We've got an opening with small rural operators: mountain huts, survey crews, a couple of volunteer supply clubs. They want an electric cargo multirotor with a closed cage underneath that takes a parcel up the hill and comes back. 5 kg of payload, and a parcel of 400 x 300 x 100 mm has to go in. Ready to fly but empty, batteries included, it should weigh 20 kg. I want 15 minutes in the air with the full load, and one dead motor must not bring it down out of control. It flies in dry weather off rough ground, so expect people to land it one side first.

They already own chargers and packs, so use those: 12-cell lithium, 44.4 V, 16 Ah, 190 x 126 x 75 mm, 3.66 kg each. Use as many as you need. Swapping packs and loading cargo must work without tools. It travels in a van with 1.2 m between the wheel arches and 1.8 m of floor. It needs a camera view and two independent radio links, so the pilot can still stop it if one link drops.

We'd build about 60 a year. The customers do their own repairs in plain workshops with a saw, a drill press, maybe a lathe and a small mill. Nobody there lays up composites. A broken leg should be changed in the field with hand tools. Try to keep our build cost under 15,000 dollars without the packs. How it's made and who makes it is up to you.

**Design reasoning**

**What the flight asks for**

1. *Mass for the sums.* The target is 20 kg empty and 25 kg loaded. The pieces come out at about 23 kg and the cables add about 1.5, so I size everything for 29.5 kg loaded, which is 289 N. The overrun is in the check.

2. *Thrust.* Each arm is designed for 150 N. Four arms give 600 N, or 2.1 times the loaded weight. Cargo and packs therefore see 2.1 g: 105 N on the cage floor and 150 N under two packs.

3. *Landing.* One skid first at 2 g puts 29.5 x 9.81 x 2 = 580 N on two legs.

**Eight rotors on four arms**

4. Four single rotors can't lose one. Eight rotors in a flat ring can, but with 742 mm propellers the ring needs a radius of at least 970 mm. That makes a span of 2.7 m, with eight arms to fold. Two rotors at each of four tips, 823 mm from the centre, span about 2.4 m with four folds. Coaxial pairs win, though the lower rotor works in the upper one's wash.

5. With one rotor dead, its partner must lift 72 N. I estimate 93 N for a rotor alone, still to be tested.

6. The motors are direct-drive outrunners, 100 rpm per volt, rated 2.4 N m with a 4 N m peak. Torque follows thrust, so loaded hover needs at most 4 x 289 / 600 = 1.9 N m. A lone rotor needs 4 x 72 / 93 = 3.1 N m. That is above the rating and below the peak, so the pilot lands at once.

7. *Packs.* Ideal hover power is 4 x 72^1.5 / sqrt(2 x 1.225 x 0.432) = 2.4 kW. At two thirds efficiency that is 3.6 kW, or 80 A. One pack would last about 12 minutes at 80% discharge, even with the other's mass saved, and two last 19. I use two.

**Arms that fold past the cage**

8. A downward fold would swing the lower motor into the tubes under the cage. The arms fold rearward about upright pins instead: the front ones by 120 degrees, the rear ones by 50 each, because at their full 90 they would cross.

9. The arm is a bought carbon tube, 40 mm outside and 38 inside. Where it leaves the fold sleeve, 150 N x 423 mm / 1,165 mm³ = 54 MPa, which is modest for carbon.

10. The fold joint carries 150 N x 0.488 m = 73 N m. Machined faces meet when the arm is straight, and an adjustable draw latch with a safety catch clamps them. If the hinge took all the moment, each bush would see 73,000 / 29.3 = 2,490 N, or 37 MPa on 8 x 8.5 mm. The bushes are good for 140. An indexing plunger is the second lock, straight and stowed.

**A shallow body that works as a box**

11. The arm roots stand between two decks, 56 mm apart. Carbon plate would be lighter, but the customers can't make it and it costs more. Laser-cut 7075 sheet serves the price: 1.2 mm below, 1.5 mm above.

12. Thrust loads each root along the arm with 150 x 568 / 57.35 = 1,490 N in each deck. Two dowels take it, one in a round hole and one in a slot pointing at it, so scatter in their spacing can't stop assembly. One dowel alone would press the lower deck with 1,490 / (4 x 1.2) = 310 MPa.

13. A landing on one skid tries to shear the decks past each other. Two side webs and two cross webs, bonded to both decks, close the body. I estimate about 250 MPa in the lower deck, against a yield near 500; to be tested.

**Packs above, parcel below**

14. A 75 mm pack can't lie between decks 56 mm apart. The packs lie side by side in a box between body and cage and slide out to the rear on printed runners. Two captive knob screws hold the door. Latching plugs outside, above the door, are the isolator.

15. The cage is 850 x 450 mm with ends sloping at 32 degrees. A parcel tilts in through one end and slides under the fixed bridge on four runners. At 105 N in all, a runner loaded at its middle sees 26 x 344 / 4 / 58 = 39 MPa.

16. Hinged lids, 250 mm long, would strike the rails 149 mm above them. The lids lift off instead, each located by a tongue and held down by two toggle latches.

17. The legs are carbon tubes of 30 mm, splayed 23 degrees, in pinch clamps and a cross-bolted socket. Slacken the clamps, take out the cross bolts, pull off one rubber cap, draw out the skid, pull off the tee, and the leg comes out downward.

**Power and signals**

18. At full peak the drives take 340 A, 170 from each pack, behind 200 A fuses. Each controller draws up to 42 A through its own 60 A fuse.

19. Two 12 V regulators, one on each pack, feed a board with a fuse for each branch. Radios at 2.4 GHz and 900 MHz both carry control.

20. Three cables hang under each arm in ties: two for power, one for signals. They loop down past the fold to locked plugs in the box and to the deck.

**How 60 a year are made**

- Arm roots, fold sleeves, pods, trays and propeller hubs: milled 7075, with inside corners that suit ordinary cutters.
- Motor bases, pod sockets and leg sockets: turned 6061, then milled.
- Hinge and blade pins: turned 420 stainless, hardened and ground.
- Decks: laser-cut 7075, with dowel holes and slots finished in one set-up on the mill.
- Cage floor, rims, bridge and lids: 0.6 mm 5052, laser-cut and folded.
- Webs, box walls, cage sides and lattices: routed phenolic laminate.
- Hood, chins and battery door: vacuum-formed ASA with draft; the tools are cheap.
- Clamps, tees, guides and brackets: printed PA12 nylon, which needs no tools at this volume.
- Bought: tubes, blades, stators and magnet rings, controllers, latches, bearings, connectors and avionics.

**Order of assembly**

1. Bond the runners to the cage floor, rivet the cage round them and add rings and straps, then cross tubes, saddles and side frames.
2. Solder the power harness on the bench, screw it under the box roof, build the box and rivet its bridge to the cage.
3. Slide in the legs; add sockets, tees, stays, skids and rails.
4. Fit roots and avionics to the lower deck and screw it to the leg sockets. Bond and dowel the upper deck, then add panels and hood.
5. Build motors and pods, bond them to the tubes in a jig, pin on the arms, set the latches and test without propellers.
6. Fit propellers, packs, door and lids.

**Check against the brief**

Release waits for every test still open, for the costing and for the buyer's word on weight, spares and a separate cut-off.

- Payload 5 kg: to be tested; the sum above covers only the runners.
- 20 kg empty: **missed**, at about 23 kg plus 1.5 kg of cables. Metal decks and routed laminate are part of the price. One pack fewer would still leave 20.8 kg and fly only 12 minutes, and carbon plate can't save 4.5 kg on two decks that weigh 0.9 kg together, so I ask the buyer: will 24.5 kg do?
- 15 minutes loaded: to be tested; 19 estimated at the assumed efficiency, but only 13 to 14 if full thrust takes the drives' whole 340 A. If loaded hover draws over 0.8 x 32 x 60 / 15 = 102 A, larger propellers, which the model below doesn't have, must be worked out, at some cost in torque and folded size.
- One dead motor: to be tested.
- Parcel: met; 436 mm clear between the screw ends on the walls for its 400, and 173 mm under the bridge for its 100. Tilted 32 degrees over the rim, it takes 100 / cos 32 = 118 mm of height, of 141 under the rail end blocks and 249 x tan 32 = 156 at the bridge's edge.
- Van: met; folded, about 1.0 m wide of 1.2 and 1.5 m long of 1.8.
- Customers' packs: met at their nominal 126 x 190 mm, in bays of 127 x 190.5; two fit, once their leads carry the matching plugs. Used packs must be measured for scatter and swelling, and the bays enlarged if any don't fit. With the new plugs, the chargers need an adapter, which isn't in the model yet.
- Packs and cargo without tools: met; knob screws, plugs, straps and toggle latches all work by hand.
- Camera and two links: met, as either radio can stop the drives, though both links end at one flight computer. If that hangs, neither can: does the buyer want a separate cut-off, which the model lacks?
- Leg change with hand tools: met; every joint on the leg is screwed.
- Landing on one side: to be tested.
- Repairs in plain workshops: partly met; most turned and flat pieces can be made there, but hardened pins, the larger milled pieces and printed and formed ones must be bought as spares. Whether the customers will stock them is still to be asked.
- Cost: not costed; every piece must be priced at 60 a year, with assembly, against the 15,000 dollars. Sheet decks, formed covers, printed fittings and bought tubes serve it.

Weak spots: with the aircraft tied down and one pod at full thrust, the lower deck comes close to yield, so the flight computer's ground test must run opposite pods together and allow nothing else at that thrust. That rule isn't in the model yet; without it the lower deck must be thicker. A deck comes off only after the web bonds are cut. Pack voltage is watched, but current isn't. The button in the tail stops the motors through signal lines, and a broken lead there leaves it dead. So its leads are monitored: 10 kΩ lies across each pole at the button, and another 10 kΩ on the signal board feeds the pole from 12 V. It stands at about 6 V while its leads are whole and near 12 V when one breaks. The flight computer then stops the motors on the ground and refuses to start them, but flies on in the air. It has four analogue inputs for this, as the two pack voltages would fill a smaller one's.

design.py (build123d, millimetres) builds the pieces and their assembly, and ends with product, the parts list, where each made piece names the folder of its shop programs. Its other words: bodies: what moves as one, the first standing still; joins: how the copies of a body hold; joints: a tree, each at 0 in the pose drawn; stops: copies that meet at the end of a range; cables: drawn only; order: each copy with the way it comes from, and how far; show: about six seconds of the product at work; carries: the load of its use; yearly: how many are made in a year; spec: the ratings, loads, sizes and flows of such a product; drives: what moves each axis; tools: tool points with their payload; balances: it walks, flies, swims or balances. Part 1 of 5:

FILE: design.py
"""Coaxial cargo multirotor: four folding arms, eight rotors, a battery box and a lattice cage between two skids."""

import math

from build123d import *


def sin(angle):
    return math.sin(math.radians(angle))


def cos(angle):
    return math.cos(math.radians(angle))


def tan(angle):
    return math.tan(math.radians(angle))


# Fits and threads
PITCH = {3: 0.5, 4: 0.7, 5: 0.8, 8: 1.25}  # ISO metric coarse
CLEAR = {3: 3.4, 4: 4.5, 5: 5.5}  # ISO 273, medium
FITTED = {3: 3.1, 4: 4.1}  # cross bolts that locate a tube
DOWEL_L = 8  # ISO 2338
PILOT = 2.3  # for thread-forming screws of 2.9 in nylon
RIVET_HOLE = 3.1
BOND = 0.1  # glue gap on the diameter of a machined socket
SLIP = 0.2  # gap on the diameter of a printed sleeve
GRIND = 0.2  # left on the diameter for grinding
BEARER, BEARER_WALL = 8, 1  # square carbon tube in the deck, the box and the cage
LEAD, PRINT_LEAD = 0.3, 0.8  # lead-in chamfers of machined bores and shaft ends, and of printed sleeves

# Arms, seen from above: front right, rear right, rear left, front left
ARM_ANGLE = 40  # from the cross axis
ARM_ANGLES = (-ARM_ANGLE, ARM_ANGLE, 180 - ARM_ANGLE, 180 + ARM_ANGLE)
ARM_Z = 606
ARM_D, ARM_BORE = 40, 38
FOLD_R = 335  # the joint face of the fold, from the centre
SOCKET_R = 770  # the pod's inner face, from the centre
POD_TILT = 5  # the rotor shafts lean inward
ROTOR_POSE = ((38, 65), (71, 56), (26, 125), (74, 38))

# Arm root and fold sleeve, from the joint face
ROOT_L, ROOT_W, ROOT_H = 107, 46, 56
ROOT_WALL, ROOT_FLANGE, ROOT_TAIL = 2, 5.5, 54  # the flanges of the tail carry the deck screws
ROOT_CORNER = 7.5
ROOT_SCREWS = [(x, y) for x in (-97, -63) for y in (-16, 16)]
ROOT_DOWEL, ROOT_DOWELS = 4, [(-80, -16), (-80, 16)]  # they take the shear between root and deck
DOWEL_SLOT_L, DOWEL_SLOT_W = 5, 4.05  # in the decks, one dowel of each pair stands in a slot that points at the other; width +-0.02
PIN_D, PIN_AT = 8, (8.5, 31.5)  # upright hinge pin behind the tube
PIN_PLAY, PIN_BORE, PIN_HEAD_D, PIN_HEAD, PIN_END = 0.04, 5, 12, 2, 3.5
PIN_GROOVE_D, PIN_GROOVE = 7, 1.1  # DIN 6799 7
EAR_R, EAR_T, EAR_FLANK = 8, 8, 45
LOCK_R, LOCK_ANGLE, LOBE_R = 13, 70, 6.5  # an indexing plunger in the lower ear locks the arm, straight and stowed
LOCK_HOLE, LOCK_DEPTH = 5.1, 5.5
KNUCKLE_R, KNUCKLE_H, KNUCKLE_GAP = 16.5, 37.8, 19  # about the pin
KNUCKLE_L, HEEL = PIN_AT[0] + KNUCKLE_R, PIN_AT[1] + KNUCKLE_R
HEEL_CORNER = 12  # the heel meets the root over its thickened corners
FRONT_FOLD, REAR_FOLD = 120, 90  # rearward
REAR_STOWED = 90 - ARM_ANGLE  # folded together, the rear arms point straight back; only one at a time can go on to its stop
SLEEVE_L, SLEEVE_BLOCK, SLEEVE_FLOOR, SLEEVE_D, SLEEVE_H = 65, 8, 4, 44, 52
SLEEVE_BOLT = 36
SLEEVE_WINDOW_D, SLEEVE_WINDOW_X, SLEEVE_WINDOW_ANGLE = 10, (34, 51), 46  # above and below the latch
LATCH_FACE, LATCH_PAD = 27, 19
ARM_HOOK = -4

# Pod, from its centre
POD_L, POD_W, POD_HALF, POD_SPLIT = 104, 62, 53, -26
POD_WALL, POD_INNER, POD_OUTER, POD_FLOOR, POD_CORNER = 1.2, 3, 3, 2.5, 9.5
POD_WINDOW, POD_WINDOW_Z = (30, 38), 10  # behind the light; a driver passes through it
VENT_D, VENT_R, BUSH_BORE = 10, 19.5, 8.6  # cooling air and phase wires
POD_SEAM, POD_SEAM_Z, SEAM_W, SEAM_DEPTH = (80, 50), 12, 1.5, 0.3  # round a panel on each side
SOCKET_UP, SOCKET_L, SOCKET_D, SOCKET_FLOOR, SOCKET_HOLE = 9, 47, 44, 7, 16  # under the shroud
SOCKET_PITCH, SOCKET_BOLT = 20, 18
SOCKET_DOWEL, SOCKET_DOWEL_PITCH = 3, 30  # they clock the pod on its arm
POD_SLOT_L, POD_SLOT_W = 4, 3.05  # in the pod, one of them stands in a slot that points at the other; width +-0.02
TRAY_L, TRAY_CORNER, TRAY_TAB, TRAY_TAB_H = 90, 14, 3.4, 12
TRAY_SCREWS, TRAY_SCREW_Z = (-23, -1), -20
DUCT_W, DUCT_H, DUCT_Z, DUCT_END, GLAND_L = 26, 22, -40, -118, 38
TONGUE_OUT = 10  # the cables are tied to a tongue before the gland
DUCT_MOUTH, GLAND_PITCH = -42, 10  # the duct lines the notch in the tray
SHROUD_L, SHROUD_D, SHROUD_COLLAR_D, SHROUD_COLLAR, SHROUD_W = 87, 48, 55, 12, 53
ESC_SIZE, ESC_Z, ESC_PITCH = (62, 12, 40), 16, 48
LENS_W, LENS_H, LENS_T, LENS_Z, LENS_PITCH = 38, 76, 9, 13, 60
LIGHT_BOARD, LIGHT_INLET = (30, 68), -9  # its socket stands in the pod's window
BOARD_T = 1.6

# Motor, from the pod's face
MOTOR_D = 98
MOTOR_PCD, SPIGOT_D, SPIGOT = 36, 25, 1.5  # four M4
FOOT_D, FOOT_H, RIM_T, RIM_TOP, RIM_W = 44, 3, 1.5, 9, 2.5
SPOKES = 12
BASE_WEB_TOP, TUBE_D, TUBE_TOP = 7, 24, 34
BEARING_BORE, BEARING_D, BEARING_W = 12, 21, 5  # 6801
BEARING_Z, BEARING_STEP_D = (3, TUBE_TOP - BEARING_W), 19
BEARING_SEAT_D = 21.02  # H7, for retaining compound
STATOR_D, STATOR_BORE, STATOR_Z, STATOR_H, STATOR_SLOTS, END_TURN = 90, 66, 12, 10, 36, 4.5
SEAT_WALL, SEAT_SHOULDER = 1.2, 0.8
RING_Z, RING_TOP, RING_WALL, YOKE, MAGNET_T, MAGNETS = 10, 41, 0.6, 1.5, 2, 42
BELL_Z, BELL_TOP, BELL_SPOKE, BELL_RIM, NOSE_D = 39, 46, 2, 1.5, 14.5
BELL_BORE = 12
SHAFT_D, SHAFT_SEAT_D = 11.98, 12.03  # slides through the bearings, is pressed into the bell
SHAFT_BORE, SHAFT_END, SHAFT_HEAD_D, SHAFT_HEAD = 9.5, -0.5, 15, 3
PRELOAD_GAP = 1  # a wave washer, 1.8 high when free, preloads the bearings while their retaining compound sets
GROOVE_D, GROOVE_W = 11.5, 1.1  # DIN 471 12 x 1
COVER_T = 0.5

# Propeller hub, from its seat, and blade, from its pivot
HUB_Z = BELL_TOP + COVER_T
HUB_PCD, HUB_SCREW_ANGLE, HUB_T, HUB_END_R = 22, 60, 4, 11  # four M3, clear of the blades
PIVOT_R, BOSS_D, BOSS_TOP, WASHER_T = 22, 14, 11, 1
PIVOT_D, PIVOT_THREAD, WAVE_GAP = 8, 7, 0.8  # a wave washer DIN 137 M8 of 0.5 sheet, 1.6 high when free, sets the friction
PIVOT_SEAT_D, PIVOT_HEAD_D, PIVOT_HEAD, PIVOT_SUNK = 8.03, 10.5, 1.3, 1.5  # steel pins, pressed through the hub from below
BLADE_BUSH_D = 10  # bonded in the root
POST_D, POST_Y, EYE_R = 5, 15.5, 4
CAP_HOLE, CAP_BORE, CAP_SEAT, CAP_ACCESS = POST_D + 0.2, 12, 1.5, 6  # the hub's screws go in through the cap
ROOT_EYE, ROOT_T, NECK = 20, 10, 18
POST_X = PIVOT_R - ROOT_EYE / 2 - POST_D / 2  # a folded blade lies against the post
BLADE_Z = BOSS_TOP + WASHER_T + ROOT_T / 2
CAP_Z, CAP_BOSS, CAP_T = BOSS_TOP + 2 * WASHER_T + ROOT_T + WAVE_GAP, 2, 2.5
PIVOT_TOP = CAP_Z + CAP_SEAT
BLADE_ROWS = (  # span, chord, twist, thickness, rise, sweep, share of aerofoil
    (16, 19, 0, 9.4, 0, 0, 0),
    (32, 33, 17, 9.4, -1, -2, 0.4),
    (52, 60, 25, 9, -5, -8, 0.8),
    (80, 76, 25, 8.5, -7, -12, 1),
    (120, 76, 23, 7.5, -6, -11, 1),
    (170, 69, 20, 6.5, -4, -8, 1),
    (225, 59, 17, 5.5, -2, -5, 1),
    (280, 48, 14, 4.5, 0, -3, 1),
    (320, 39, 12, 3.5, 1, -2, 1),
    (340, 31, 11, 2.8, 1.5, -2, 1),
    (349, 16, 11, 1.5, 1.5, -3, 1),
)

# Body
BODY_X, BODY_Y, NOSE_X, CORNER = 164, 255, 140, 14
LOWER_T, UPPER_T, PANEL_T = 1.2, 1.5, 1.5
NOSE_SEAM = 52
STIFFENER_Y, STIFFENER_L = 160, 296  # under the upper deck, which the thrust presses together
DECK_Z, UPPER_Z = ARM_Z - ROOT_H / 2, ARM_Z + ROOT_H / 2  # the inner faces of the decks
LOWER_Z, TOP_Z = DECK_Z - LOWER_T, UPPER_Z + UPPER_T
SKIRT_Z, CORNER_WALL, CORNER_END = 560, 2, 200
DECK_EAR_R, DECK_EAR_W = 281, 50
WEB_X, WEB_TABS, TAB_L = 156, (-45, 45), 24
CROSS_WEB_Y, CROSS_WEB_T = STIFFENER_Y + BEARER / 2, 1.2  # against each stiffener; with the side webs they close the body into a box
WEB_WINDOW_D, WEB_WINDOW_PITCH, WEB_WINDOWS = 30, 48, 6
WEB_BOND = 0.5  # bond line between each web and each deck: elastic two-part polyurethane, with fillets of 3
CORNER_SCREW, PANEL_SCREW_X, PANEL_SCREW_UP = (156, 222), 134, 19
STANDOFF_D = 6
CHIN_SCREW_X, CHIN_SCREW_Y, SIDE_STANDOFF = 105, (169, 247), (144, 70)
CHIN_SCREWS = [(sx * CHIN_SCREW_X, sy * y) for sy in (-1, 1) for y in CHIN_SCREW_Y for sx in (-1, 1)]
SIDE_STANDOFFS = [(sx * SIDE_STANDOFF[0], sy * SIDE_STANDOFF[1]) for sy in (-1, 1) for sx in (-1, 1)]
HOOD_SCREWS = [(sx * CHIN_SCREW_X, y) for y in (-CHIN_SCREW_Y[1], CHIN_SCREW_Y[0]) for sx in (-1, 1)] + SIDE_STANDOFFS
BARE_STANDOFFS = [p for p in CHIN_SCREWS if p not in HOOD_SCREWS]
HOOD_X, HOOD_FRONT, HOOD_REAR, HOOD_H, HOOD_SLOPE, HOOD_DRAFT, HOOD_FLANGE = 137, -241, 163, 49, 34, 3, 14
HOOD_T, COVER_WALL = 1.2, 1.2
HOOD_SIDE_MORE = 0.2  # the formed side wall comes out so much thicker under the dome's bracket
FOAM_T, GASKET_T, SHIM_D = 1.5, 1, 7  # the foam is squeezed by a third, until the screws bear on shims or bosses
HOOD_Z = TOP_Z + GASKET_T
ROOF_Z = HOOD_Z + HOOD_H
CHIN_Y, CHIN_SIZE, CHIN_FLANGE, CHIN_H, CHIN_DRAFT = 208, (256, 66), 11.5, 32, 18

# Avionics
DAMPER_AT, DAMPER_H, DAMPER_HOLE = (30, 46), 12, 8
COMPUTER_SIZE, COMPUTER_SCREWS, COMPUTER_TRAY = (44.3, 94.5, 17.3), (34, 80), (76, 110)
SIGNAL_BOARD, SIGNAL_BOARD_Y, SIGNAL_SCREWS, SPACER_H = (136, 64), 115, (126, 54), 10
REGULATOR_SIZE, REGULATOR_AT, REGULATOR_PITCH = (36, 56, 15), (80, 0), 44
RADIO_SIZE, RADIO_X, RADIO_Z, RADIO_PITCH = (60, 44, 14), 57, 603, 28
SIGNAL_GROMMET, FEED_Y = (120, 70), -95
BUTTON_AT, BUTTON_D = (0, 606), 12
HUB_ROW, HUB_ARM_X, HUB_RADIO_X, HUB_FEED = 26, 48, 32, (62, 0)  # the sockets on the signal board
HUB_SENSOR_X, HUB_BUTTON_X, HUB_FEED_PITCH = (-32, -18, -4), 32, 2.5
HUB_COMPUTER = {"power": (-17, -HUB_ROW), "motors": (6, -HUB_ROW), "data": (14, HUB_ROW - 9)}

# Antennas
MAST_D, MAST_BORE = 12, 10
ANTENNA_SEAT, BLOCK_SEAT, FOOT_GRIP, BRACKET_GRIP = 14, 18, 40, 24  # how far the masts reach into their heads and feet
FRONT_MAST_Y, FRONT_MAST_Z, BLOCK_Z = -228, 668, 738
MOUNT_PITCH, MOUNT_W = 50, 12  # of the front mast and the dome; a foam pad under each seals its lead hole
MAST_STAY, BACKING_T, BACKING_TOP = 36, 1.5, 58  # a third bolt up the slope, and a plate under the skin
DOME_AT, DOME_MAST_Z, DOME_Z, DOME_SCREW_UP = (151, -15), 661, 785, 17
DOME_BOLT = (7, -13, 14)  # on the bracket's outer face
TAIL_MAST_AT, TAIL_MAST_Z, HELIX_Z = (148, 268), 604, 760
CONE_AT, ARCH_AT, STUB_AT, PROBE_AT = (0, -98), (0, 60), (116, 78), (-116, -158)
CONE_PITCH, ARCH_PITCH, ARCH_H, SMALL_PITCH = 40, 70, 35, 20
PROBE_H, PROBE_TILT, PROBE_D = 36, 14, 13
COAX_HOLE = 7

# Battery box
BOX_X, BOX_Y, BOX_PANEL, BOX_FLOOR, BOX_ROOF = 148, 140, 1, 1.5, 1.5
BOX_POST, BOX_POST_L, BOX_SPACER = 8, 159, 5
POST_AT = (BOX_X - BOX_PANEL - BOX_POST / 2, BOX_Y - BOX_PANEL - BOX_POST / 2)
POST_SIDE_HOLES, POST_END_HOLES, POST_HANGER = (20, 60, 90), (30, 80, 136), 108  # from the post's foot
POST_THREAD, POST_DOOR = 10, 46
PACK_SIZE, PACK_X, PACK_STRAP_W, PACK_PLAY = (126, 190, 75), 66, 20, 0.5
PACK_BEARER_Y = 88
RUNNER_T, RUNNER_W, RUNNER_H, RUNNER_L, RUNNER_RAMP, RUNNER_FLARE = 2, 12, 14, 260, 20, 30  # the packs slide in on these
GUIDE_Y, GUIDE_PITCH, GUIDE_UP, STOP_PITCH, STOP_UP = 99, 24, 13, 44, 56
POWER_BOARD, POWER_BOARD_Y, POWER_SCREWS, POWER_COVER_H = (108, 96), -32, (98, 86), 14.5  # under the roof, parts downward
POWER_BOARD_T = 2  # six layers of heavy copper
POWER_INLETS, POWER_INLET_Y = (-32, -16, 16, 32), -37  # its pads for the packs' leads: plus and plus, minus and minus
POWER_OUTLET_X, POWER_OUTLET_Y, POWER_OUTLET_PITCH = 46, -24, 8.5  # eight pads along each side: plus, minus, minus, plus for each arm
POWER_RETURN = (6, 43)  # pads for the regulators' minus leads
PLUG_X, PLUG_SIZE, PLUG_PITCH, PLUG_POLES = 26, (36, 34, 18), 24, 14  # the packs plug in from outside, over the door
PACK_LEADS, LEAD_NOTCH_X, LEAD_NOTCH = (18, 40), 98, (24, 11)
MAIN_FUSE_AT, MAIN_FUSE_SIZE = ((2, 61), (-33, 58)), (22, 60, 16)
MAIN_FUSE_TURN = (-26, 0)  # each lies along its lead's way from the socket to the board
FEED_FUSE_AT, FEED_FUSE_SIZE = ((64, 58), (-64, 58)), (12, 26, 20)
POWER_Z, FRONT_POWER_X, SIDE_POWER_Y, LEAD_HOLE = 455, 78, 72, 12
ARM_PLUG, ARM_PLUG_PITCH, ARM_PLUG_LOCK, ARM_PLUG_REACH, POLE_PITCH = (26, 11), 35, 50, 19, 5.5  # two screws lock the plug
ARM_PLUG_FLANGE = 5
SHIELD_X = 128  # the front goes on up to the deck and shields the leads
DOOR_SIZE, DOOR_DEPTH, DOOR_DRAFT = (268, 111), 30, 5
DOOR_X, DOOR_Z, DOOR_FLANGE = BOX_X - 0.5, 409.5, 8  # it comes straight back between the rail clamps, the cage's lid and the cross rod
DOOR_BOSS_L, DOOR_STOP_X, DOOR_STOP_H, THUMB_SCREW_L = 33.8, (105, 127), 20, 40
CAMERA_AT, CAMERA_TILT, CAMERA_SIZE, CAMERA_PITCH = (14, -178, 448), 16, (32, 26, 70), 18
CAMERA_SCREW_Z, CAMERA_LEAD = 474, (-40, 430)

# Landing gear and rails
SKID_X, SKID_Z, SKID_D, SKID_BORE, SKID_L = 395, 23, 35, 33, 660
CAP_D, CAP_L, CAP_END = 46, 42, 6
LEG_Y, LEG_SPLAY, LEG_D, LEG_BORE, LEG_START = 135, 23, 30, 28, 20
LEG_SOCKET_D, LEG_HEAD_D, LEG_SOCKET_L, LEG_HEAD, LEG_SOCKET_HOLE, LEG_PCD, LEG_THREAD = 34, 38, 56, 16, 14, 24, 8
LEG_BOLT, SKID_BOLT, STAY_BOLT, ROD_BOLT = 40, 22, 14, 7  # cross bolts, so that legs, skids and stays change in the field
COLLAR_WALL, SLIT, LUG_W, LUG_OUT = 2.5, 1.5, 14, 6.5
TEE_L, TEE_H, TEE_CLAMP = 70, 72, 34
RAIL_X, RAIL_Z, RAIL_D, RAIL_BORE, RAIL_L = 160, 494, 16, 14, 700
END_BLOCK_X, END_BLOCK_Y, END_BLOCK_SIZE, ROD_Y, ROD_D, ROD_BORE = 188, 355, (32, 70, 32), 372, 14, 12
HANGER_AT = (152, 234)
CAGE_COLLAR_Z, CRADLE_COLLAR_Z = 300, 170
CRADLE_X, CRADLE_Z, CRADLE_D, CRADLE_BORE, CRADLE_L, CROSS_Y, CROSS_GAP = 290, 142, 20, 18, 378, 172, 12
SADDLE_X, SADDLE_PITCH = 208, 34
STAY_Y, STAY_D, STAY_BORE, STAY_EYE_D = (104, 80), 12, 10, 16.6  # at the cradle tube, at the skid
BRACE_T, BRACE_SPACER, BRACE_FOOT_Z = 2, 20, 180

# Cage
CAGE_X, CAGE_Y, CAGE_TOP, CAGE_RIM, CAGE_SLOPE = 225, 425, 337, 270, 32
CAGE_FLOOR = CRADLE_Z + CRADLE_D / 2
SIDE_T, LATTICE_T, SHEET, BEND_R = 1.2, 3, 0.6, 0.6
FLOOR_PITCH = (83, CROSS_Y / 2)  # of the floor's windows; a runner lies on each rib, from slope to slope
INSIDE_X, WALL_TOP = CAGE_X - SIDE_T, CAGE_TOP - SHEET
LATTICE_L, LATTICE_COLUMNS, LATTICE_ROWS = 222, ((8, 52), (68, 132), (148, 208)), ((24, 90), (104, 163), (176, 203))
LATTICE_RIVETS_X, LATTICE_RIVETS_S = (-200, -70, 70, 200), (11, 213)
FLANGE, LIP, SKIRT = 16, 23, 17.5
FLOOR_RIVETS, RIM_RIVETS, BRIDGE_RIVETS, RIVET_IN = (-195, -65, 65, 195), (284, 310), (-110, 0, 110), 10
BRIDGE_Y, TONGUE_W, TONGUE_L = 175, 24, 33
LID_LATCH_Y, LID_HOOK_Z, EYE_X, EYE_PITCH = 305, 321, 211, 46
HANDLE_Y, STRAP_W, STRAP_T = (195, 405), 25, 1.2
STOWED_T = 2 * STRAP_T  # a cargo strap goes twice round its slots; in use, two from opposite walls are buckled over the load
STRAP_Y, STRAP_Z, BUCKLE_Z = (-228, 153), (173, 315), 238
RING_X, RING_BAR_Z, RING_RIVETS = 178, 313, (14, -10)
KEEPER_Z, KEEPER_RIVETS = 305, (42, 16)
GRIP_AT, GRIP_SIZE = (-100, 299), (68, 26)
TRUSS_Y, TRUSS_Z, TRUSS_SIZE = (-76, 66), 238, (124, 96)
BOX_Z = CAGE_TOP + BOX_SPACER
POST_Z = BOX_Z + BOX_FLOOR
PACK_Z = POST_Z + BEARER + RUNNER_T
BOX_ROOF_Z = POST_Z + BOX_POST_L
BOX_H = BOX_FLOOR + BOX_POST_L + BOX_ROOF

# Cables
PACK_LEAD_D, POWER_D, CORE_D, PHASE_D, SIGNAL_D, LEAD_D, FEED_D, SENSE_D = 10, 8, 4, 3.5, 7, 3, 2.5, 1.6
BUNDLE = ((-2, -7), (2, 0), (-2, 6.5))  # the two power cables and the signal cable, about the middle of the bundle
SAG = ((640, -50, 0), (590, -52, 9), (520, -65, 6), (462, -63, -14), (407, -50, 0))  # radius, height from the tube's axis, slope
TIES, TIE_SIZE = (SAG[1], SAG[3]), (24, 14)

# Bought units: adjustable draw latch 70 with its safety catch and hook, about the lever's pivot on the base's back
DRAW_LATCH_W, DRAW_LATCH_T, DRAW_LATCH_BASE_T = 16, 1.5, 2  # the lever's width and sheet, the base's sheet
DRAW_LATCH_ZP, DRAW_LATCH_RP, DRAW_LATCH_TAIL = 8, 5.5, 46  # the pivot's height, the lever's height above it, the lever's length
DRAW_LATCH_E, DRAW_LATCH_ZB = 7, 6.5  # the trunnions lie behind the pivot, and 1.5 past centre
DRAW_LATCH_WIRE, DRAW_LATCH_LEGS = 4, 25  # the bail is a U-bolt M4
DRAW_LATCH_REACH = 20  # to the hook, as stretched: the bail's nuts are set 0.3 shorter, which clamps the joint with 900 N
DRAW_LATCH_HX = [-12, -24]  # screws M4
DRAW_LATCH_PAWL = (-36, 5)  # pivot of the sprung safety catch
DRAW_HOOK_SIZE, DRAW_HOOK_HX, DRAW_HOOK_PITCH = (15, 24, 2), 10, 13
# Indexing plunger M8
PLUNGER_THREAD, PLUNGER_PIN, PLUNGER_OUT, PLUNGER_STROKE, PLUNGER_BODY, PLUNGER_KNOB = 8, 5, 5.5, 6, 10, (18, 14)
# Toggle latch 60, its catch plate, circlip DIN 471 12 x 1, flanged bush 8 x 10 x 9.5
TOGGLE_LATCH_L = 60  # length shut, from the lever's tail to the bail's end
TOGGLE_LATCH_W = 20  # width over the bail
TOGGLE_LATCH_T = 1  # sheet thickness
TOGGLE_LATCH_XB = 22  # bail's outer end, from the lever's pivot
TOGGLE_LATCH_BAIL_T = 2.5  # bail's section, across; the wire's diameter
TOGGLE_LATCH_BAIL_H = 2.5  # bail's section, upright; the same as BAIL_T for a wire
TOGGLE_LATCH_ZP = 7  # lever's pivot above the base's back
TOGGLE_LATCH_ZB = 5  # middle of the bail above the base's back
TOGGLE_LATCH_RP = 5.5  # lever's height above its pivot
TOGGLE_LATCH_E = 6  # bail's pivot behind the lever's pivot
TOGGLE_LATCH_PIN = 3  # rivet diameter
TOGGLE_LATCH_BL = 33  # base's tail, from the lever's pivot
TOGGLE_LATCH_HX = [-10, -28]  # screw holes, from the lever's pivot
TOGGLE_LATCH_HOLE = 3.4  # screw hole
TOGGLE_CATCH_PLATE_W = 20  # width
TOGGLE_CATCH_PLATE_T = 1  # sheet thickness
TOGGLE_CATCH_PLATE_LONG = 13.42  # length over all
TOGGLE_CATCH_PLATE_HOOK = 10  # hook's width; goes inside the bail
TOGGLE_CATCH_PLATE_ZB = 5  # middle of the bail above the back
TOGGLE_CATCH_PLATE_BAR = 2.5  # wire that the hook takes
TOGGLE_CATCH_PLATE_HX = 8  # screw holes behind the bearing line
TOGGLE_CATCH_PLATE_PITCH = 11  # between the two screw holes
TOGGLE_CATCH_PLATE_HOLE = 3.4  # screw hole
EXTERNAL_CIRCLIP_T = 1  # ring thickness
EXTERNAL_CIRCLIP_LUG = 3.3  # height of the lugs, across the ring
EXTERNAL_CIRCLIP_B = 1.8  # ring's width opposite the gap
EXTERNAL_CIRCLIP_HOLE = 1.7  # plier holes
EXTERNAL_CIRCLIP_WIDE = 3.4  # width of a lug, along the ring
EXTERNAL_CIRCLIP_GROOVE = 11.5  # groove diameter
EXTERNAL_CIRCLIP_GAP = 3.3  # gap between the lugs, fitted
FLANGED_BUSH_BORE = 8  # shaft diameter
FLANGED_BUSH_OD = 10  # housing bore
FLANGED_BUSH_L = 9.5  # length in all, flange included
FLANGED_BUSH_FLANGE = 15  # flange diameter
FLANGED_BUSH_T = 1  # flange thickness
FLANGED_BUSH_CH = 0.8  # length of the lead-in outside

LOW = (Align.CENTER, Align.CENTER, Align.MIN)
HIGH = (Align.CENTER, Align.CENTER, Align.MAX)
CUT = Mode.SUBTRACT
ALONG_X, ALONG_Y = (0, 90, 0), (-90, 0, 0)
UP, DOWN = (0, 0, 1), (0, 0, -1)


def facing(point, way, x=None):
    """A place at point whose z runs along way."""
    return Plane(origin=point, x_dir=x, z_dir=way).location


def corners(x, y):
    """The four points at plus and minus x and y, in the order of the arms."""
    return [(x, -y), (x, y), (-x, y), (-x, -y)]


def on_circle(diameter, angles):
    return [(diameter / 2 * cos(a), diameter / 2 * sin(a)) for a in angles]


def leg_x(z):
    """Where a leg's axis stands at that height."""
    return SKID_X - (z - SKID_Z) * tan(LEG_SPLAY)


def blind_thread(size, depth):
    """A tapped hole below the current places, with its core drilled three pitches deeper."""
    Cylinder(size / 2, depth, align=HIGH, mode=CUT)
    Cylinder((size - PITCH[size]) / 2, depth + 3 * PITCH[size], align=HIGH, mode=CUT)


def sunk(diameter, depth):
    """A flat-bottomed hole below the current places."""
    Cylinder(diameter / 2, depth, align=HIGH, mode=CUT)


def lead_in(diameter, size=LEAD):
    """Chamfers the mouth of a hole that runs down from the current places."""
    Cone(diameter / 2 - size, diameter / 2 + size, 2 * size, align=HIGH, mode=CUT)


def tube_socket(tube, depth):
    """The printed seat of a tube, below the current places."""
    sunk(tube + SLIP, depth)
    lead_in(tube + SLIP, PRINT_LEAD)


def tube_eye(tube, length):
    """The printed bore for a tube, through a sleeve of that length about the current places."""
    with Locations(facing((0, 0, length / 2), UP), facing((0, 0, -length / 2), DOWN)):
        tube_socket(tube, length)


def turned(profile):
    """The half section through (diameter, z) points, for a revolve about z."""
    with BuildSketch(Plane.XZ) as section:
        with BuildLine():
            Polyline(*[(d / 2, z) for d, z in profile], close=True)
        make_face()
    return section.sketch


def outline(points, radius=0, plane=Plane.XY):
    """A polygon with rounded corners."""
    with BuildSketch(plane) as shape:
        with BuildLine():
            Polyline(*points, close=True)
        make_face()
        if radius:
            fillet(shape.vertices(), radius)
    return shape.sketch


def sector(inner, outer, count, spoke, radius):
    """The window between two of count spokes, about the x axis."""
    apex = spoke / 2 / sin(180 / count)
    with BuildSketch() as window:
        Polygon((apex, 0), (apex + 2 * outer, -2 * outer * tan(180 / count)), (apex + 2 * outer, 2 * outer * tan(180 / count)), align=None)
        Circle(outer, mode=Mode.INTERSECT)
        if inner:
            Circle(inner, mode=CUT)
        fillet(window.vertices(), radius)
    return window.sketch


def add_flange(start, end, angle, length):
    """Bends a flange up from the edge start to end of a sheet that lies on its left; length is the flat beyond the bend."""
    along = Vector(*end) - Vector(*start)
    out = Vector(along.Y, -along.X).normalized()
    big = BEND_R + SHEET
    with BuildSketch(Plane(origin=start, x_dir=out, z_dir=-along.normalized())) as section:
        with BuildLine():
            outer = CenterArc((0, big), big, -90, angle)
            inner = CenterArc((0, big), BEND_R, -90, angle)
            reach = Vector(cos(angle), sin(angle)) * length
            Polyline(outer @ 1, outer @ 1 + reach, inner @ 1 + reach, inner @ 1)
            Line(outer @ 0, inner @ 0)
        make_face()
    extrude(section.sketch, amount=along.length, dir=along.normalized())


def pan_body(width, front, rear, height, side, end, flange, wall, radius, inset=0):
    """A pan as a solid, or with an inset its inside; side and end are the slopes of its walls from upright."""
    x, y = width - 2 * inset / cos(side), rear - front - 2 * inset / cos(end)
    with BuildPart() as body:
        for z in (-wall, height - inset):
            with BuildSketch(Plane.XY.offset(z)):
                with Locations((0, (front + rear) / 2)):
                    Rectangle(x - 2 * (z - wall) * tan(side), y - 2 * (z - wall) * tan(end))
        loft(ruled=True)
        fillet(body.edges() - body.faces().sort_by(Axis.Z)[0].edges(), radius - inset)
    return body.part


def add_pinch(place, bore, length):
    """A slit sleeve along the z of place, with a bolt lug towards its x."""
    with Locations(place):
        Cylinder(bore / 2 + COLLAR_WALL, length)
        with Locations((bore / 2 + LUG_OUT / 2, 0, 0)):
            Box(LUG_OUT + 10, LUG_W, min(length, 24))


def cut_pinch(place, bore, length):
    """The slit and bolt hole of such a sleeve."""
    with Locations(place):
        with Locations((bore / 2 + LUG_OUT, 0, 0)):
            Box(2 * LUG_OUT + 4, SLIT, length + 0.02, mode=CUT)
            Cylinder(CLEAR[3] / 2, 2 * LUG_W, rotation=ALONG_Y, mode=CUT)


def cut_cross_holes(heights):
    """For bolts M3 along y, through the z axis of the current places."""
    with Locations(*[Location((0, 0, z), ALONG_Y) for z in heights]):
        Cylinder(FITTED[3] / 2, 50, mode=CUT)


def make_tube(outside, bore, length, *bolts):
    with BuildPart() as tube:
        with BuildSketch():
            Circle(outside / 2)
            Circle(bore / 2, mode=CUT)
        extrude(amount=length)
        if bolts:
            cut_cross_holes(bolts)
    return tube.part


def make_bearer(length):
    """Lies along x, on z = 0."""
    with BuildPart() as tube:
        Box(length, BEARER, BEARER, align=LOW)
        with Locations((0, 0, BEARER / 2)):
            Box(length, BEARER - 2 * BEARER_WALL, BEARER - 2 * BEARER_WALL, mode=CUT)
    return tube.part


# Standard parts
def make_cap_screw(size, length):
    head, key = {3: (5.5, 2.5), 4: (7, 3)}[size]
    with BuildPart() as screw:
        revolve(turned([(0, size), (0.9 * head, size), (head, 0.9 * size), (head, 0), (size, 0), (size, 0.12 * size - length), (0.76 * size, -length), (0, -length)]),
                Axis.Z)
        with BuildSketch(Plane.XY.offset(size)):
            RegularPolygon(key / 2, 6, major_radius=False)
        extrude(amount=-0.55 * size, mode=CUT)
    return screw.part


def make_button_screw(size, length):
    head, key = 1.9 * size, {3: 2, 4: 2.5}[size]
    with BuildPart() as screw:
        revolve(turned([(0, 0.55 * size), (0.45 * head, 0.55 * size), (0.8 * head, 0.34 * size), (head, 0.08 * size), (head, 0), (size, 0), (size, 0.12 * size - length),
                        (0.76 * size, -length), (0, -length)]), Axis.Z)
        with BuildSketch(Plane.XY.offset(0.55 * size)):
            RegularPolygon(key / 2, 6, major_radius=False)
        extrude(amount=-0.33 * size, mode=CUT)
    return screw.part


def make_forming_screw(length):
    with BuildPart() as screw:
        revolve(turned([(0, 2.4), (3.6, 2.4), (5.5, 1.4), (5.5, 0), (2.9, 0), (2.9, 2.3 - length), (0.6, -length), (0, -length)]), Axis.Z)
        with BuildSketch(Plane.XY.offset(2.4)):
            Rectangle(2.8, 0.7)
            Rectangle(0.7, 2.8)
        extrude(amount=-1.3, mode=CUT)
    return screw.part


def make_thumb_screw():
    with BuildPart() as screw:
        revolve(turned([(0, 14), (18, 14), (20, 13), (20, 5), (9, 4), (9, 0), (4, 0), (4, 0.5 - THUMB_SCREW_L), (3, -THUMB_SCREW_L), (0, -THUMB_SCREW_L)]), Axis.Z)
        with Locations((0, 0, 4)), PolarLocations(10.4, 12):
            Cylinder(1.4, 10, align=LOW, mode=CUT)
    return screw.part


def make_lock_nut(size):
    flats, body, height = {3: (5.5, 2.4, 4), 4: (7, 3.2, 5)}[size]
    with BuildPart() as nut:
        with BuildSketch():
            RegularPolygon(flats / 2, 6, major_radius=False)
        extrude(amount=body)
        with Locations((0, 0, body)):
            Cone(0.47 * flats, 0.4 * flats, height - body, align=LOW)
        Hole(size / 2)
    return nut.part


def make_rivet(grip):
    with BuildPart() as rivet:
        with BuildSketch(Plane.XZ):
            with BuildLine():
                RadiusArc((0, 1.8), (2.65, 0), 2.85)
                Polyline((2.65, 0), (1.5, 0), (1.5, -grip), (2.65, -grip))
                RadiusArc((2.65, -grip), (0, -grip - 1.8), 2.85)
                Line((0, -grip - 1.8), (0, 1.8))
            make_face()
        revolve(axis=Axis.Z)
    return rivet.part


def make_insert():
    with BuildPart() as insert:
        Cylinder(2.5, 6, align=HIGH)
        Hole(2)
    return insert.part


def make_dowel(size):
    with BuildPart() as dowel:
        Cylinder(size / 2, DOWEL_L, align=LOW)
        chamfer(dowel.edges().filter_by(GeomType.CIRCLE), size / 10)
    return dowel.part


def make_pin_clip():
    with BuildPart() as clip:
        with BuildSketch():
            Circle(7)
            Circle(PIN_GROOVE_D / 2, mode=CUT)
            with Locations((5, 0)):
                Rectangle(10, 6, mode=CUT)
        extrude(amount=0.9)
    return clip.part


def make_bearing_inner_ring():
    return make_tube(14.9, BEARING_BORE, BEARING_W)


def make_bearing_outer_ring():
    with BuildPart() as ring:
        revolve(turned([(15, 0.3), (18.6, 0.3), (18.6, 0), (BEARING_D, 0), (BEARING_D, BEARING_W), (18.6, BEARING_W), (18.6, BEARING_W - 0.3), (15, BEARING_W - 0.3)]),
                Axis.Z)
    return ring.part


def make_grommet(hole, panel):
    bore, rim, lip = hole - 4, hole + 3, hole + 2
    with BuildPart() as grommet:
        revolve(turned([(bore, 2), (rim - 2, 2), (rim, 1), (rim, 0), (hole, 0), (hole, -panel), (lip, -panel), (lip, -panel - 0.5), (hole - 1, -panel - 2),
                        (bore, -panel - 2)]), Axis.Z)
    return grommet.part


def make_lead_bush():
    neck, flange = VENT_D - 0.1, VENT_D + 2
    with BuildPart() as bush:
        revolve(turned([(BUSH_BORE, 1), (flange, 1), (flange, 0), (neck, 0), (neck, -POD_FLOOR), (VENT_D + 0.7, -POD_FLOOR), (VENT_D - 0.4, -POD_FLOOR - 1.5),
                        (BUSH_BORE, -POD_FLOOR - 1.5)]), Axis.Z)
        with PolarLocations(0, 2, angular_range=180):
            Box(2 * VENT_D, 1, 2 * POD_FLOOR, align=HIGH, mode=CUT)
    return bush.part


BUTTON_PINS = corners(2.5, 2)


def make_push_button():
    with BuildPart() as button:
        revolve(turned([(0, 2), (9, 2), (9, 1.5), (12.5, 1.5), (14, 0.7), (14, 0), (BUTTON_D, 0), (BUTTON_D, -12), (10, -12), (10, -18), (0, -18)]), Axis.Z)
        with Locations(*[(x, y, -18) for x, y in BUTTON_PINS]):
            Box(0.5, 2.2, 5, align=HIGH)
    return button.part


def make_button_nut():
    with BuildPart() as nut:
        with BuildSketch():
            RegularPolygon(7, 6, major_radius=False)
            Circle(BUTTON_D / 2, mode=CUT)
        extrude(amount=3)
    return nut.part


def make_spacer(size, length):
    with BuildPart() as spacer:
        add(make_tube(2 * size, {3: 3.2, 4: 4.3}[size], length))
        chamfer(spacer.edges().filter_by(GeomType.CIRCLE).group_by(SortBy.RADIUS)[-1], 0.2)
        chamfer(spacer.edges().filter_by(GeomType.CIRCLE).group_by(SortBy.RADIUS)[0], 0.15)
    return spacer.part


def make_draw_latch_base():
    """Two ears carry the lever; two lugs carry the safety catch, and the shut lever lies on them."""
    wide, ear, (pawl_x, pawl_z) = DRAW_LATCH_W - 2 * DRAW_LATCH_T - 0.3, DRAW_LATCH_RP - DRAW_LATCH_T - 0.5, DRAW_LATCH_PAWL
    with BuildPart() as base:
        with BuildSketch(Plane.XZ):
            with Locations((pawl_x - 4, 0)):
                Rectangle(ear + 4 - pawl_x, DRAW_LATCH_BASE_T, align=Align.MIN)
                Rectangle(7, DRAW_LATCH_ZP + DRAW_LATCH_RP - DRAW_LATCH_T, align=Align.MIN)
            Rectangle(2 * ear, DRAW_LATCH_ZP, align=(Align.CENTER, Align.MIN))
            with Locations((0, DRAW_LATCH_ZP)):
                Circle(ear)
        extrude(amount=wide / 2, both=True)
        with Locations((0, 0, DRAW_LATCH_BASE_T)):
            Box(4 * DRAW_LATCH_TAIL, wide - 2 * DRAW_LATCH_BASE_T, 20, align=LOW, mode=CUT)
        with Locations(*[(x, 0, DRAW_LATCH_BASE_T) for x in DRAW_LATCH_HX]):
            Hole(CLEAR[4] / 2)
        with Locations(Location((0, 0, DRAW_LATCH_ZP), ALONG_Y)):
            Cylinder(DRAW_LATCH_WIRE / 2, DRAW_LATCH_W + 1)
            with Locations((0, 0, -DRAW_LATCH_W / 2 - 0.4), (0, 0, DRAW_LATCH_W / 2 + 0.4)):
                Cylinder(2.8, 0.6)
        with Locations(Location((pawl_x, 0, pawl_z), ALONG_Y)):
            Cylinder(1, wide)
    return base.part


def make_draw_latch_lever():
    top, tail, sheet = DRAW_LATCH_ZP + DRAW_LATCH_RP, -DRAW_LATCH_TAIL, DRAW_LATCH_T
    with BuildPart() as lever:
        with BuildSketch(Plane.XZ):  # the flanges, deep at the pivots
            with Locations((0, DRAW_LATCH_ZP)):
                Circle(DRAW_LATCH_RP)
            with Locations((-DRAW_LATCH_E, DRAW_LATCH_ZB)):
                Circle(DRAW_LATCH_WIRE)
            with Locations((tail + 7, top - sheet)):
                Circle(sheet)
            make_hull()
        extrude(amount=DRAW_LATCH_W / 2, both=True)
        with Locations((0, 0, top - sheet)):
            Box(-4 * tail, DRAW_LATCH_W - 2 * sheet, 20, align=HIGH, mode=CUT)
        with Locations((10, 0, top)):
            Box(20, DRAW_LATCH_W - 2 * sheet, 4 * sheet, mode=CUT)
        tab = [(tail + 8, top - sheet), (tail + 5, top - sheet), (tail, top + 1), (tail, top + 1 + sheet), (tail + 5, top), (tail + 8, top)]
        extrude(outline(tab, plane=Plane.XZ), amount=DRAW_LATCH_W / 2, both=True)
        with Locations((DRAW_LATCH_PAWL[0] + 6, 0, top)):
            Box(11, 4.6, 4 * sheet, mode=CUT)  # slot for the safety catch
        with Locations(Location((0, 0, DRAW_LATCH_ZP), ALONG_Y), Location((-DRAW_LATCH_E, 0, DRAW_LATCH_ZB), ALONG_Y)):
            Cylinder(DRAW_LATCH_WIRE / 2 + 0.05, 2 * DRAW_LATCH_W, mode=CUT)
    return lever.part


def make_draw_latch_bail():
    """A U-bolt, whose legs pass through two trunnions between lock nuts that set its draw."""
    y, bar, back = DRAW_LATCH_LEGS / 2, DRAW_LATCH_REACH + DRAW_LATCH_WIRE / 2, -DRAW_LATCH_E - 7
    with BuildPart() as bail:
        with BuildLine():
            path = FilletPolyline(*[(u, v, DRAW_LATCH_ZB) for u, v in ((back, -y), (bar, -y), (bar, y), (back, y))], radius=5)
        with BuildSketch(Plane.YZ.offset(back)):
            with Locations((-y, DRAW_LATCH_ZB)):
                Circle(DRAW_LATCH_WIRE / 2)
        sweep(path=path)
        with Locations(*[facing((-DRAW_LATCH_E, side * y, DRAW_LATCH_ZB), (0, -side, 0), (1, 0, 0)) for side in (-1, 1)]):
            Box(6, 7, 7)
            Cylinder(DRAW_LATCH_WIRE / 2, y - DRAW_LATCH_W / 2 + DRAW_LATCH_T, align=LOW)
        with BuildSketch(Plane.YZ.offset(-DRAW_LATCH_E)) as nuts:
            with Locations((-y, DRAW_LATCH_ZB), (y, DRAW_LATCH_ZB)):
                RegularPolygon(3.4, 6, major_radius=False, rotation=30)
        extrude(nuts.sketch, amount=5.5, both=True)
    return bail.part


def make_draw_latch_pawl():
    """Hooks over the lever through its slot; its sloping head lets the lever snap shut."""
    (x, z), top = DRAW_LATCH_PAWL, DRAW_LATCH_ZP + DRAW_LATCH_RP
    with BuildPart() as pawl:
        with BuildSketch(Plane.XZ):
            Polygon((x, z), (x + 2.4, z), (x + 4, top + 5), (x + 2, top + 5), (x - 1.5, top + 0.6), (x - 1.5, top), (x + 1, top), (x + 1, z + 4), align=None)
            with Locations((x, z)):
                Circle(2.5)
                Circle(1.05, mode=CUT)
        extrude(amount=2, both=True)
    return pawl.part


def make_draw_hook():
    """The bail bears on x = 0."""
    (length, width, thick), over = DRAW_HOOK_SIZE, DRAW_LATCH_ZB + DRAW_LATCH_WIRE / 2 + 0.2
    with BuildPart() as hook:
        with BuildSketch():
            with Locations(((length - 3.5) / 2, 0)):
                RectangleRounded(length + 3.5, width, 3)
            with Locations((DRAW_HOOK_HX, 0)), GridLocations(0, DRAW_HOOK_PITCH, 1, 2):
                Circle(CLEAR[4] / 2, mode=CUT)
        extrude(amount=thick)
        extrude(outline([(-3.5, 0), (0, 0), (0, over), (1.5, over), (1.5, over + 1.5), (-2, over + 1.5), (-3.5, over)], plane=Plane.XZ), amount=6, both=True)
        extrude(outline([(0, 0), (length, 0), (length, thick), (4, 2 * thick), (0, 2 * thick)], plane=Plane.XZ), amount=2, both=True)
    return hook.part


def make_plunger_body():
    """Seats on z = 0, with its thread below; the spring inside pushes the pin out."""
    bore, shoulder = PLUNGER_PIN + 0.1, PLUNGER_STROKE
    with BuildPart() as body:
        with BuildSketch():
            RegularPolygon(5, 6, major_radius=False)
        extrude(amount=PLUNGER_BODY)
        Cylinder(PLUNGER_THREAD / 2, EAR_T, align=HIGH)
        with Locations((0, 0, shoulder)):
            sunk(bore, shoulder + EAR_T)
            Hole(3.1 / 2)
    return body.part

def make_plunger_pin():
    tip, (knob, height) = -EAR_T - PLUNGER_OUT, PLUNGER_KNOB
    seat, top = PLUNGER_BODY, PLUNGER_BODY + height
    with BuildPart() as pin:
        revolve(turned([(0, tip), (PLUNGER_PIN - 1, tip), (PLUNGER_PIN, tip + 0.5), (PLUNGER_PIN, 0), (3, 0), (3, seat), (10, seat), (10, seat + 5), (knob, seat + 8),
                        (knob, top - 2), (knob - 5, top), (0, top)]), Axis.Z)
    return pin.part


def make_toggle_latch_base():
    lever = TOGGLE_LATCH_W - 2 * max(TOGGLE_LATCH_BAIL_T, TOGGLE_LATCH_BAIL_H / 1.4) - 2  # width over the lever
    wide = lever - 2 * TOGGLE_LATCH_T - 0.3
    ear = TOGGLE_LATCH_RP - TOGGLE_LATCH_T - 0.3
    with BuildPart() as base:
        with Locations(((ear - TOGGLE_LATCH_BL) / 2, 0, TOGGLE_LATCH_T / 2)):
            Box(TOGGLE_LATCH_BL + ear, wide, TOGGLE_LATCH_T)
        fillet(base.edges().filter_by(Axis.Z).group_by(Axis.X)[0], wide / 3)
        with BuildSketch(Plane.XZ):  # two ears, bent up, carry the pivot
            with Locations((0, TOGGLE_LATCH_ZP)):
                Circle(ear)
            with Locations((0, TOGGLE_LATCH_ZP / 2)):
                Rectangle(2 * ear, TOGGLE_LATCH_ZP)
        extrude(amount=wide / 2, both=True)
        with Locations((0, 0, TOGGLE_LATCH_T + 50)):
            Box(3 * ear, wide - 2 * TOGGLE_LATCH_T, 100, mode=Mode.SUBTRACT)
        with Locations(*[(x, 0, TOGGLE_LATCH_T) for x in TOGGLE_LATCH_HX]):
            Hole(TOGGLE_LATCH_HOLE / 2)
        with Locations(Location((0, 0, TOGGLE_LATCH_ZP), (90, 0, 0))):
            Cylinder(TOGGLE_LATCH_PIN / 2, lever + 1.4)  # the rivet
        for side in (-1, 1):
            with Locations(Location((0, side * (lever / 2 + 0.4), TOGGLE_LATCH_ZP), (90, 0, 0))):
                Cylinder(TOGGLE_LATCH_PIN * 0.8, 0.6)
    return base.part


def make_toggle_latch_lever():
    wire = max(TOGGLE_LATCH_BAIL_T, TOGGLE_LATCH_BAIL_H / 1.4)
    wide = TOGGLE_LATCH_W - 2 * wire - 2
    top = TOGGLE_LATCH_ZP + TOGGLE_LATCH_RP
    tail = TOGGLE_LATCH_XB - TOGGLE_LATCH_L
    with BuildPart() as lever:
        with BuildSketch(Plane.XZ):  # the flanges, deep at the pivots
            with Locations((0, TOGGLE_LATCH_ZP)):
                Circle(TOGGLE_LATCH_RP)
            with Locations((-TOGGLE_LATCH_E, TOGGLE_LATCH_ZB)):
                Circle(wire / 2 + TOGGLE_LATCH_T)
            with Locations((0.72 * tail, top - TOGGLE_LATCH_T)):
                Circle(TOGGLE_LATCH_T)
            make_hull()
        extrude(amount=wide / 2, both=True)
        with Locations((tail / 2, 0, top - TOGGLE_LATCH_T - 50)):
            Box(4 * TOGGLE_LATCH_L, wide - 2 * TOGGLE_LATCH_T, 100, mode=Mode.SUBTRACT)
        with Locations((50, 0, top)):
            Box(100, wide - 2 * TOGGLE_LATCH_T, 4 * TOGGLE_LATCH_T, mode=Mode.SUBTRACT)
        with BuildSketch(Plane.XZ):  # the finger tab, bent up a little
            Polygon((0.7 * tail, top - TOGGLE_LATCH_T), (0.85 * tail, top - TOGGLE_LATCH_T), (tail, top + TOGGLE_LATCH_T), (tail, top + 2 * TOGGLE_LATCH_T),
                    (0.85 * tail, top), (0.7 * tail, top), align=None)
        extrude(amount=wide / 2, both=True)
        fillet(lever.edges().filter_by(Axis.Z).group_by(Axis.X)[0], wide / 7)
        with Locations(Location((0, 0, TOGGLE_LATCH_ZP), (90, 0, 0))):
            Cylinder(TOGGLE_LATCH_PIN / 2 + 0.05, 2 * wide, mode=Mode.SUBTRACT)
        with Locations(Location((-TOGGLE_LATCH_E, 0, TOGGLE_LATCH_ZB), (90, 0, 0))):
            Cylinder(wire / 2 + 0.05, 2 * wide, mode=Mode.SUBTRACT)
    return lever.part


def make_toggle_latch_bail():
    wire = max(TOGGLE_LATCH_BAIL_T, TOGGLE_LATCH_BAIL_H / 1.4)
    y = (TOGGLE_LATCH_W - TOGGLE_LATCH_BAIL_T) / 2
    back = -TOGGLE_LATCH_E - wire / 2
    with BuildPart() as bail:
        with BuildLine():
            path = FilletPolyline((back, -y, TOGGLE_LATCH_ZB), (TOGGLE_LATCH_XB - TOGGLE_LATCH_BAIL_T / 2, -y, TOGGLE_LATCH_ZB),
                                  (TOGGLE_LATCH_XB - TOGGLE_LATCH_BAIL_T / 2, y, TOGGLE_LATCH_ZB), (back, y, TOGGLE_LATCH_ZB), radius=1.3 * wire)
        with BuildSketch(Plane((back, -y, TOGGLE_LATCH_ZB), x_dir=(0, 1, 0), z_dir=(1, 0, 0))):
            if TOGGLE_LATCH_BAIL_T == TOGGLE_LATCH_BAIL_H:
                Circle(TOGGLE_LATCH_BAIL_T / 2)
            else:
                Rectangle(TOGGLE_LATCH_BAIL_T, TOGGLE_LATCH_BAIL_H)
        sweep(path=path)
        for side in (-1, 1):  # the ends turn in, through the lever's flanges
            with Locations(Location((-TOGGLE_LATCH_E, side * (TOGGLE_LATCH_W / 2 - wire - 1 - TOGGLE_LATCH_T + y) / 2, TOGGLE_LATCH_ZB), (90, 0, 0))):
                Cylinder(wire / 2, y - (TOGGLE_LATCH_W / 2 - wire - 1 - TOGGLE_LATCH_T))
    return bail.part


def make_toggle_catch_plate_plate():
    rear = TOGGLE_CATCH_PLATE_LONG - TOGGLE_CATCH_PLATE_T
    top = TOGGLE_CATCH_PLATE_ZB + 0.75 * TOGGLE_CATCH_PLATE_BAR  # where the hook starts to curl over the bail
    with BuildPart() as plate:
        with Locations(((rear + 0.2) / 2, 0, TOGGLE_CATCH_PLATE_T / 2)):
            Box(rear - 0.2, TOGGLE_CATCH_PLATE_W, TOGGLE_CATCH_PLATE_T)
        fillet(plate.edges().filter_by(Axis.Z), 1.5 * TOGGLE_CATCH_PLATE_T)
        with BuildSketch(Plane.XZ):  # the hook, bent up from the plate
            with Locations((-TOGGLE_CATCH_PLATE_T / 2, top / 2 + TOGGLE_CATCH_PLATE_T / 2)):
                Rectangle(TOGGLE_CATCH_PLATE_T, top - TOGGLE_CATCH_PLATE_T)
            with Locations((0, TOGGLE_CATCH_PLATE_T)):
                Circle(TOGGLE_CATCH_PLATE_T)
            with Locations((TOGGLE_CATCH_PLATE_BAR, top)):
                Circle(TOGGLE_CATCH_PLATE_BAR + TOGGLE_CATCH_PLATE_T)
                Circle(TOGGLE_CATCH_PLATE_BAR, mode=Mode.SUBTRACT)
            with Locations((TOGGLE_CATCH_PLATE_BAR + 50, top)):
                Rectangle(100, 6 * TOGGLE_CATCH_PLATE_BAR, mode=Mode.SUBTRACT)
            with Locations((TOGGLE_CATCH_PLATE_BAR / 2, top - 1.5 * TOGGLE_CATCH_PLATE_BAR)):
                Rectangle(TOGGLE_CATCH_PLATE_BAR, 3 * TOGGLE_CATCH_PLATE_BAR, mode=Mode.SUBTRACT)
            with Locations((TOGGLE_CATCH_PLATE_T, TOGGLE_CATCH_PLATE_T / 2)):
                Rectangle(2 * TOGGLE_CATCH_PLATE_T, TOGGLE_CATCH_PLATE_T)
        extrude(amount=TOGGLE_CATCH_PLATE_HOOK / 2, both=True)
        with Locations((TOGGLE_CATCH_PLATE_HX, -TOGGLE_CATCH_PLATE_PITCH / 2, TOGGLE_CATCH_PLATE_T),
                       (TOGGLE_CATCH_PLATE_HX, TOGGLE_CATCH_PLATE_PITCH / 2, TOGGLE_CATCH_PLATE_T)):
            Hole(TOGGLE_CATCH_PLATE_HOLE / 2)
    return plate.part


def make_external_circlip_ring():
    inner = EXTERNAL_CIRCLIP_GROOVE / 2  # it sits on the groove's floor
    across = EXTERNAL_CIRCLIP_GAP / 2 + EXTERNAL_CIRCLIP_WIDE / 2  # from the middle to a plier hole
    with BuildPart() as ring:
        with BuildSketch() as flat:
            with Locations((0, 0.2 * EXTERNAL_CIRCLIP_B)):
                Circle(inner + 0.8 * EXTERNAL_CIRCLIP_B)  # off centre: the ring thins towards its lugs
            with Locations((-across, -0.6 * inner), (across, -0.6 * inner)):
                Rectangle(EXTERNAL_CIRCLIP_WIDE, inner + EXTERNAL_CIRCLIP_LUG, align=(Align.CENTER, Align.MAX))
            Circle(inner + EXTERNAL_CIRCLIP_LUG, mode=Mode.INTERSECT)
            Circle(inner, mode=Mode.SUBTRACT)
            Rectangle(EXTERNAL_CIRCLIP_GAP, inner + 2 * EXTERNAL_CIRCLIP_LUG, align=(Align.CENTER, Align.MAX), mode=Mode.SUBTRACT)
            fillet(flat.vertices(), 0.15 * EXTERNAL_CIRCLIP_B)
            down = math.sqrt((inner + EXTERNAL_CIRCLIP_LUG - EXTERNAL_CIRCLIP_HOLE) ** 2 - across**2)
            with Locations((-across, -down), (across, -down)):
                Circle(EXTERNAL_CIRCLIP_HOLE / 2, mode=Mode.SUBTRACT)  # for the pliers
        extrude(amount=EXTERNAL_CIRCLIP_T)
    return ring.part


def make_flanged_bush_bush():
    with BuildPart() as bush:
        with Locations((0, 0, FLANGED_BUSH_T - FLANGED_BUSH_L)):
            Cylinder(FLANGED_BUSH_OD / 2, FLANGED_BUSH_L, align=(Align.CENTER, Align.CENTER, Align.MIN))
        chamfer(bush.edges().filter_by(GeomType.CIRCLE).sort_by(Axis.Z)[0], FLANGED_BUSH_CH, FLANGED_BUSH_CH * math.tan(math.radians(30)),
                reference=bush.faces().filter_by(GeomType.CYLINDER)[0])
        Cylinder(FLANGED_BUSH_FLANGE / 2, FLANGED_BUSH_T, align=(Align.CENTER, Align.CENTER, Align.MIN))
        Cylinder(FLANGED_BUSH_BORE / 2, 3 * FLANGED_BUSH_L, mode=Mode.SUBTRACT)
        rims = bush.edges().filter_by(GeomType.CIRCLE)
        chamfer(rims.group_by(Axis.Z)[-1].sort_by(SortBy.RADIUS)[0], 0.3 * FLANGED_BUSH_T)
        fillet(rims.group_by(Axis.Z)[-1].sort_by(SortBy.RADIUS)[-1], 0.2 * FLANGED_BUSH_T)
    return bush.part


# Motor
BASE_SEAT_D = STATOR_BORE - BOND
BASE_SHOULDER_D = STATOR_BORE + 2 * SEAT_SHOULDER
BASE_OUTSIDE = [(TUBE_D, TUBE_TOP), (TUBE_D, STATOR_Z + STATOR_H), (BASE_SEAT_D - 2 * LEAD, STATOR_Z + STATOR_H), (BASE_SEAT_D, STATOR_Z + STATOR_H - LEAD),
                (BASE_SEAT_D, STATOR_Z),
                (BASE_SHOULDER_D, STATOR_Z), (BASE_SHOULDER_D, RIM_TOP), (MOTOR_D, RIM_TOP), (MOTOR_D, FOOT_H)]
BASE_UNDERSIDE = [(SPIGOT_D - 2 * LEAD, -SPIGOT), (SPIGOT_D, LEAD - SPIGOT), (SPIGOT_D, 0), (FOOT_D, 0), (FOOT_D, FOOT_H), (MOTOR_D, FOOT_H)]
BASE_TOP_BORE = [(BEARING_SEAT_D + 2 * LEAD, TUBE_TOP), (BEARING_SEAT_D, TUBE_TOP - LEAD), (BEARING_SEAT_D, BEARING_Z[1]), (BEARING_STEP_D, BEARING_Z[1]),
                 (BEARING_STEP_D, BEARING_Z[0] + BEARING_W)]
BASE_LOW_BORE = [(BEARING_SEAT_D + 2 * LEAD, -SPIGOT), (BEARING_SEAT_D, LEAD - SPIGOT), (BEARING_SEAT_D, BEARING_Z[0] + BEARING_W),
                 (BEARING_STEP_D, BEARING_Z[0] + BEARING_W)]
MOTOR_SCREWS = on_circle(MOTOR_PCD, range(45, 360, 90))
HUB_SCREWS = corners(*on_circle(HUB_PCD, [HUB_SCREW_ANGLE])[0])


def make_motor_base():
    """Bearing tube, stator seat and a spoked guard ring."""
    well = BASE_SEAT_D / 2 - SEAT_WALL
    with BuildPart() as base:
        revolve(turned(BASE_OUTSIDE[:-1] + BASE_UNDERSIDE[::-1] + BASE_LOW_BORE[:-1] + BASE_TOP_BORE[::-1]), Axis.Z)
        with BuildSketch(Plane.XY.offset(BASE_WEB_TOP)):  # well between the tube and the seat
            Circle(well)
            Circle(TUBE_D / 2, mode=CUT)
        extrude(amount=TUBE_TOP, mode=CUT)
        with BuildSketch(Plane.XY.offset(FOOT_H + RIM_T)):  # room for the end turns, inside a ring of posts
            Circle(MOTOR_D / 2 + 1)
            Circle(BASE_SHOULDER_D / 2, mode=CUT)
            with PolarLocations(MOTOR_D / 2 - RIM_W / 2 - 0.1, SPOKES, 180 / SPOKES):
                Circle(RIM_W / 2, mode=CUT)
        extrude(amount=RIM_TOP, mode=CUT)
        with BuildSketch():  # vents, and the windows of the guard ring
            with PolarLocations(0, 4):
                add(sector(SPIGOT_D / 2 + 1, well - 0.5, 4, 8, 3.2))
            with PolarLocations(0, SPOKES):
                add(sector(BASE_SHOULDER_D / 2 + 1, MOTOR_D / 2 - RIM_W, SPOKES, 3, 3.2))
        extrude(amount=BASE_WEB_TOP, mode=CUT)
        with Locations(*[(x, y, BASE_WEB_TOP) for x, y in MOTOR_SCREWS]):
            Hole(4 / 2)
    return base.part


def make_stator():
    """Laminations with a coil on each tooth."""
    coil = (STATOR_D - STATOR_BORE) / 2 - 3.5
    with BuildPart() as stator:
        with BuildSketch():
            Circle(STATOR_BORE / 2 + 2.5)
            Circle(STATOR_BORE / 2, mode=CUT)
            with PolarLocations(STATOR_D / 2 - 1, STATOR_SLOTS):
                Rectangle(1.9, 5)
        extrude(amount=STATOR_H)
        with Locations((0, 0, STATOR_H / 2)), PolarLocations(STATOR_BORE / 2 + 2 + coil / 2, STATOR_SLOTS):
            Box(coil, 5.6, STATOR_H + 2 * END_TURN)
    return stator.part


def make_magnet_ring():
    """Steel can with a thick yoke behind the magnets."""
    yoke_d, top = MOTOR_D - 2 * YOKE, RING_TOP - RING_Z
    with BuildPart() as ring:
        revolve(turned([(yoke_d, 0), (MOTOR_D, 0), (MOTOR_D, top), (MOTOR_D - 2 * RING_WALL, top), (MOTOR_D - 2 * RING_WALL, STATOR_H + 3), (yoke_d, STATOR_H + 2)]),
                Axis.Z)
        with Locations((0, 0, STATOR_Z - RING_Z)), PolarLocations(yoke_d / 2 - MAGNET_T / 2 + 0.1, MAGNETS):
            Box(MAGNET_T + 0.2, 5.4, STATOR_H, align=LOW)
    return ring.part


BELL_SPIGOT_D = MOTOR_D - 2 * RING_WALL - BOND
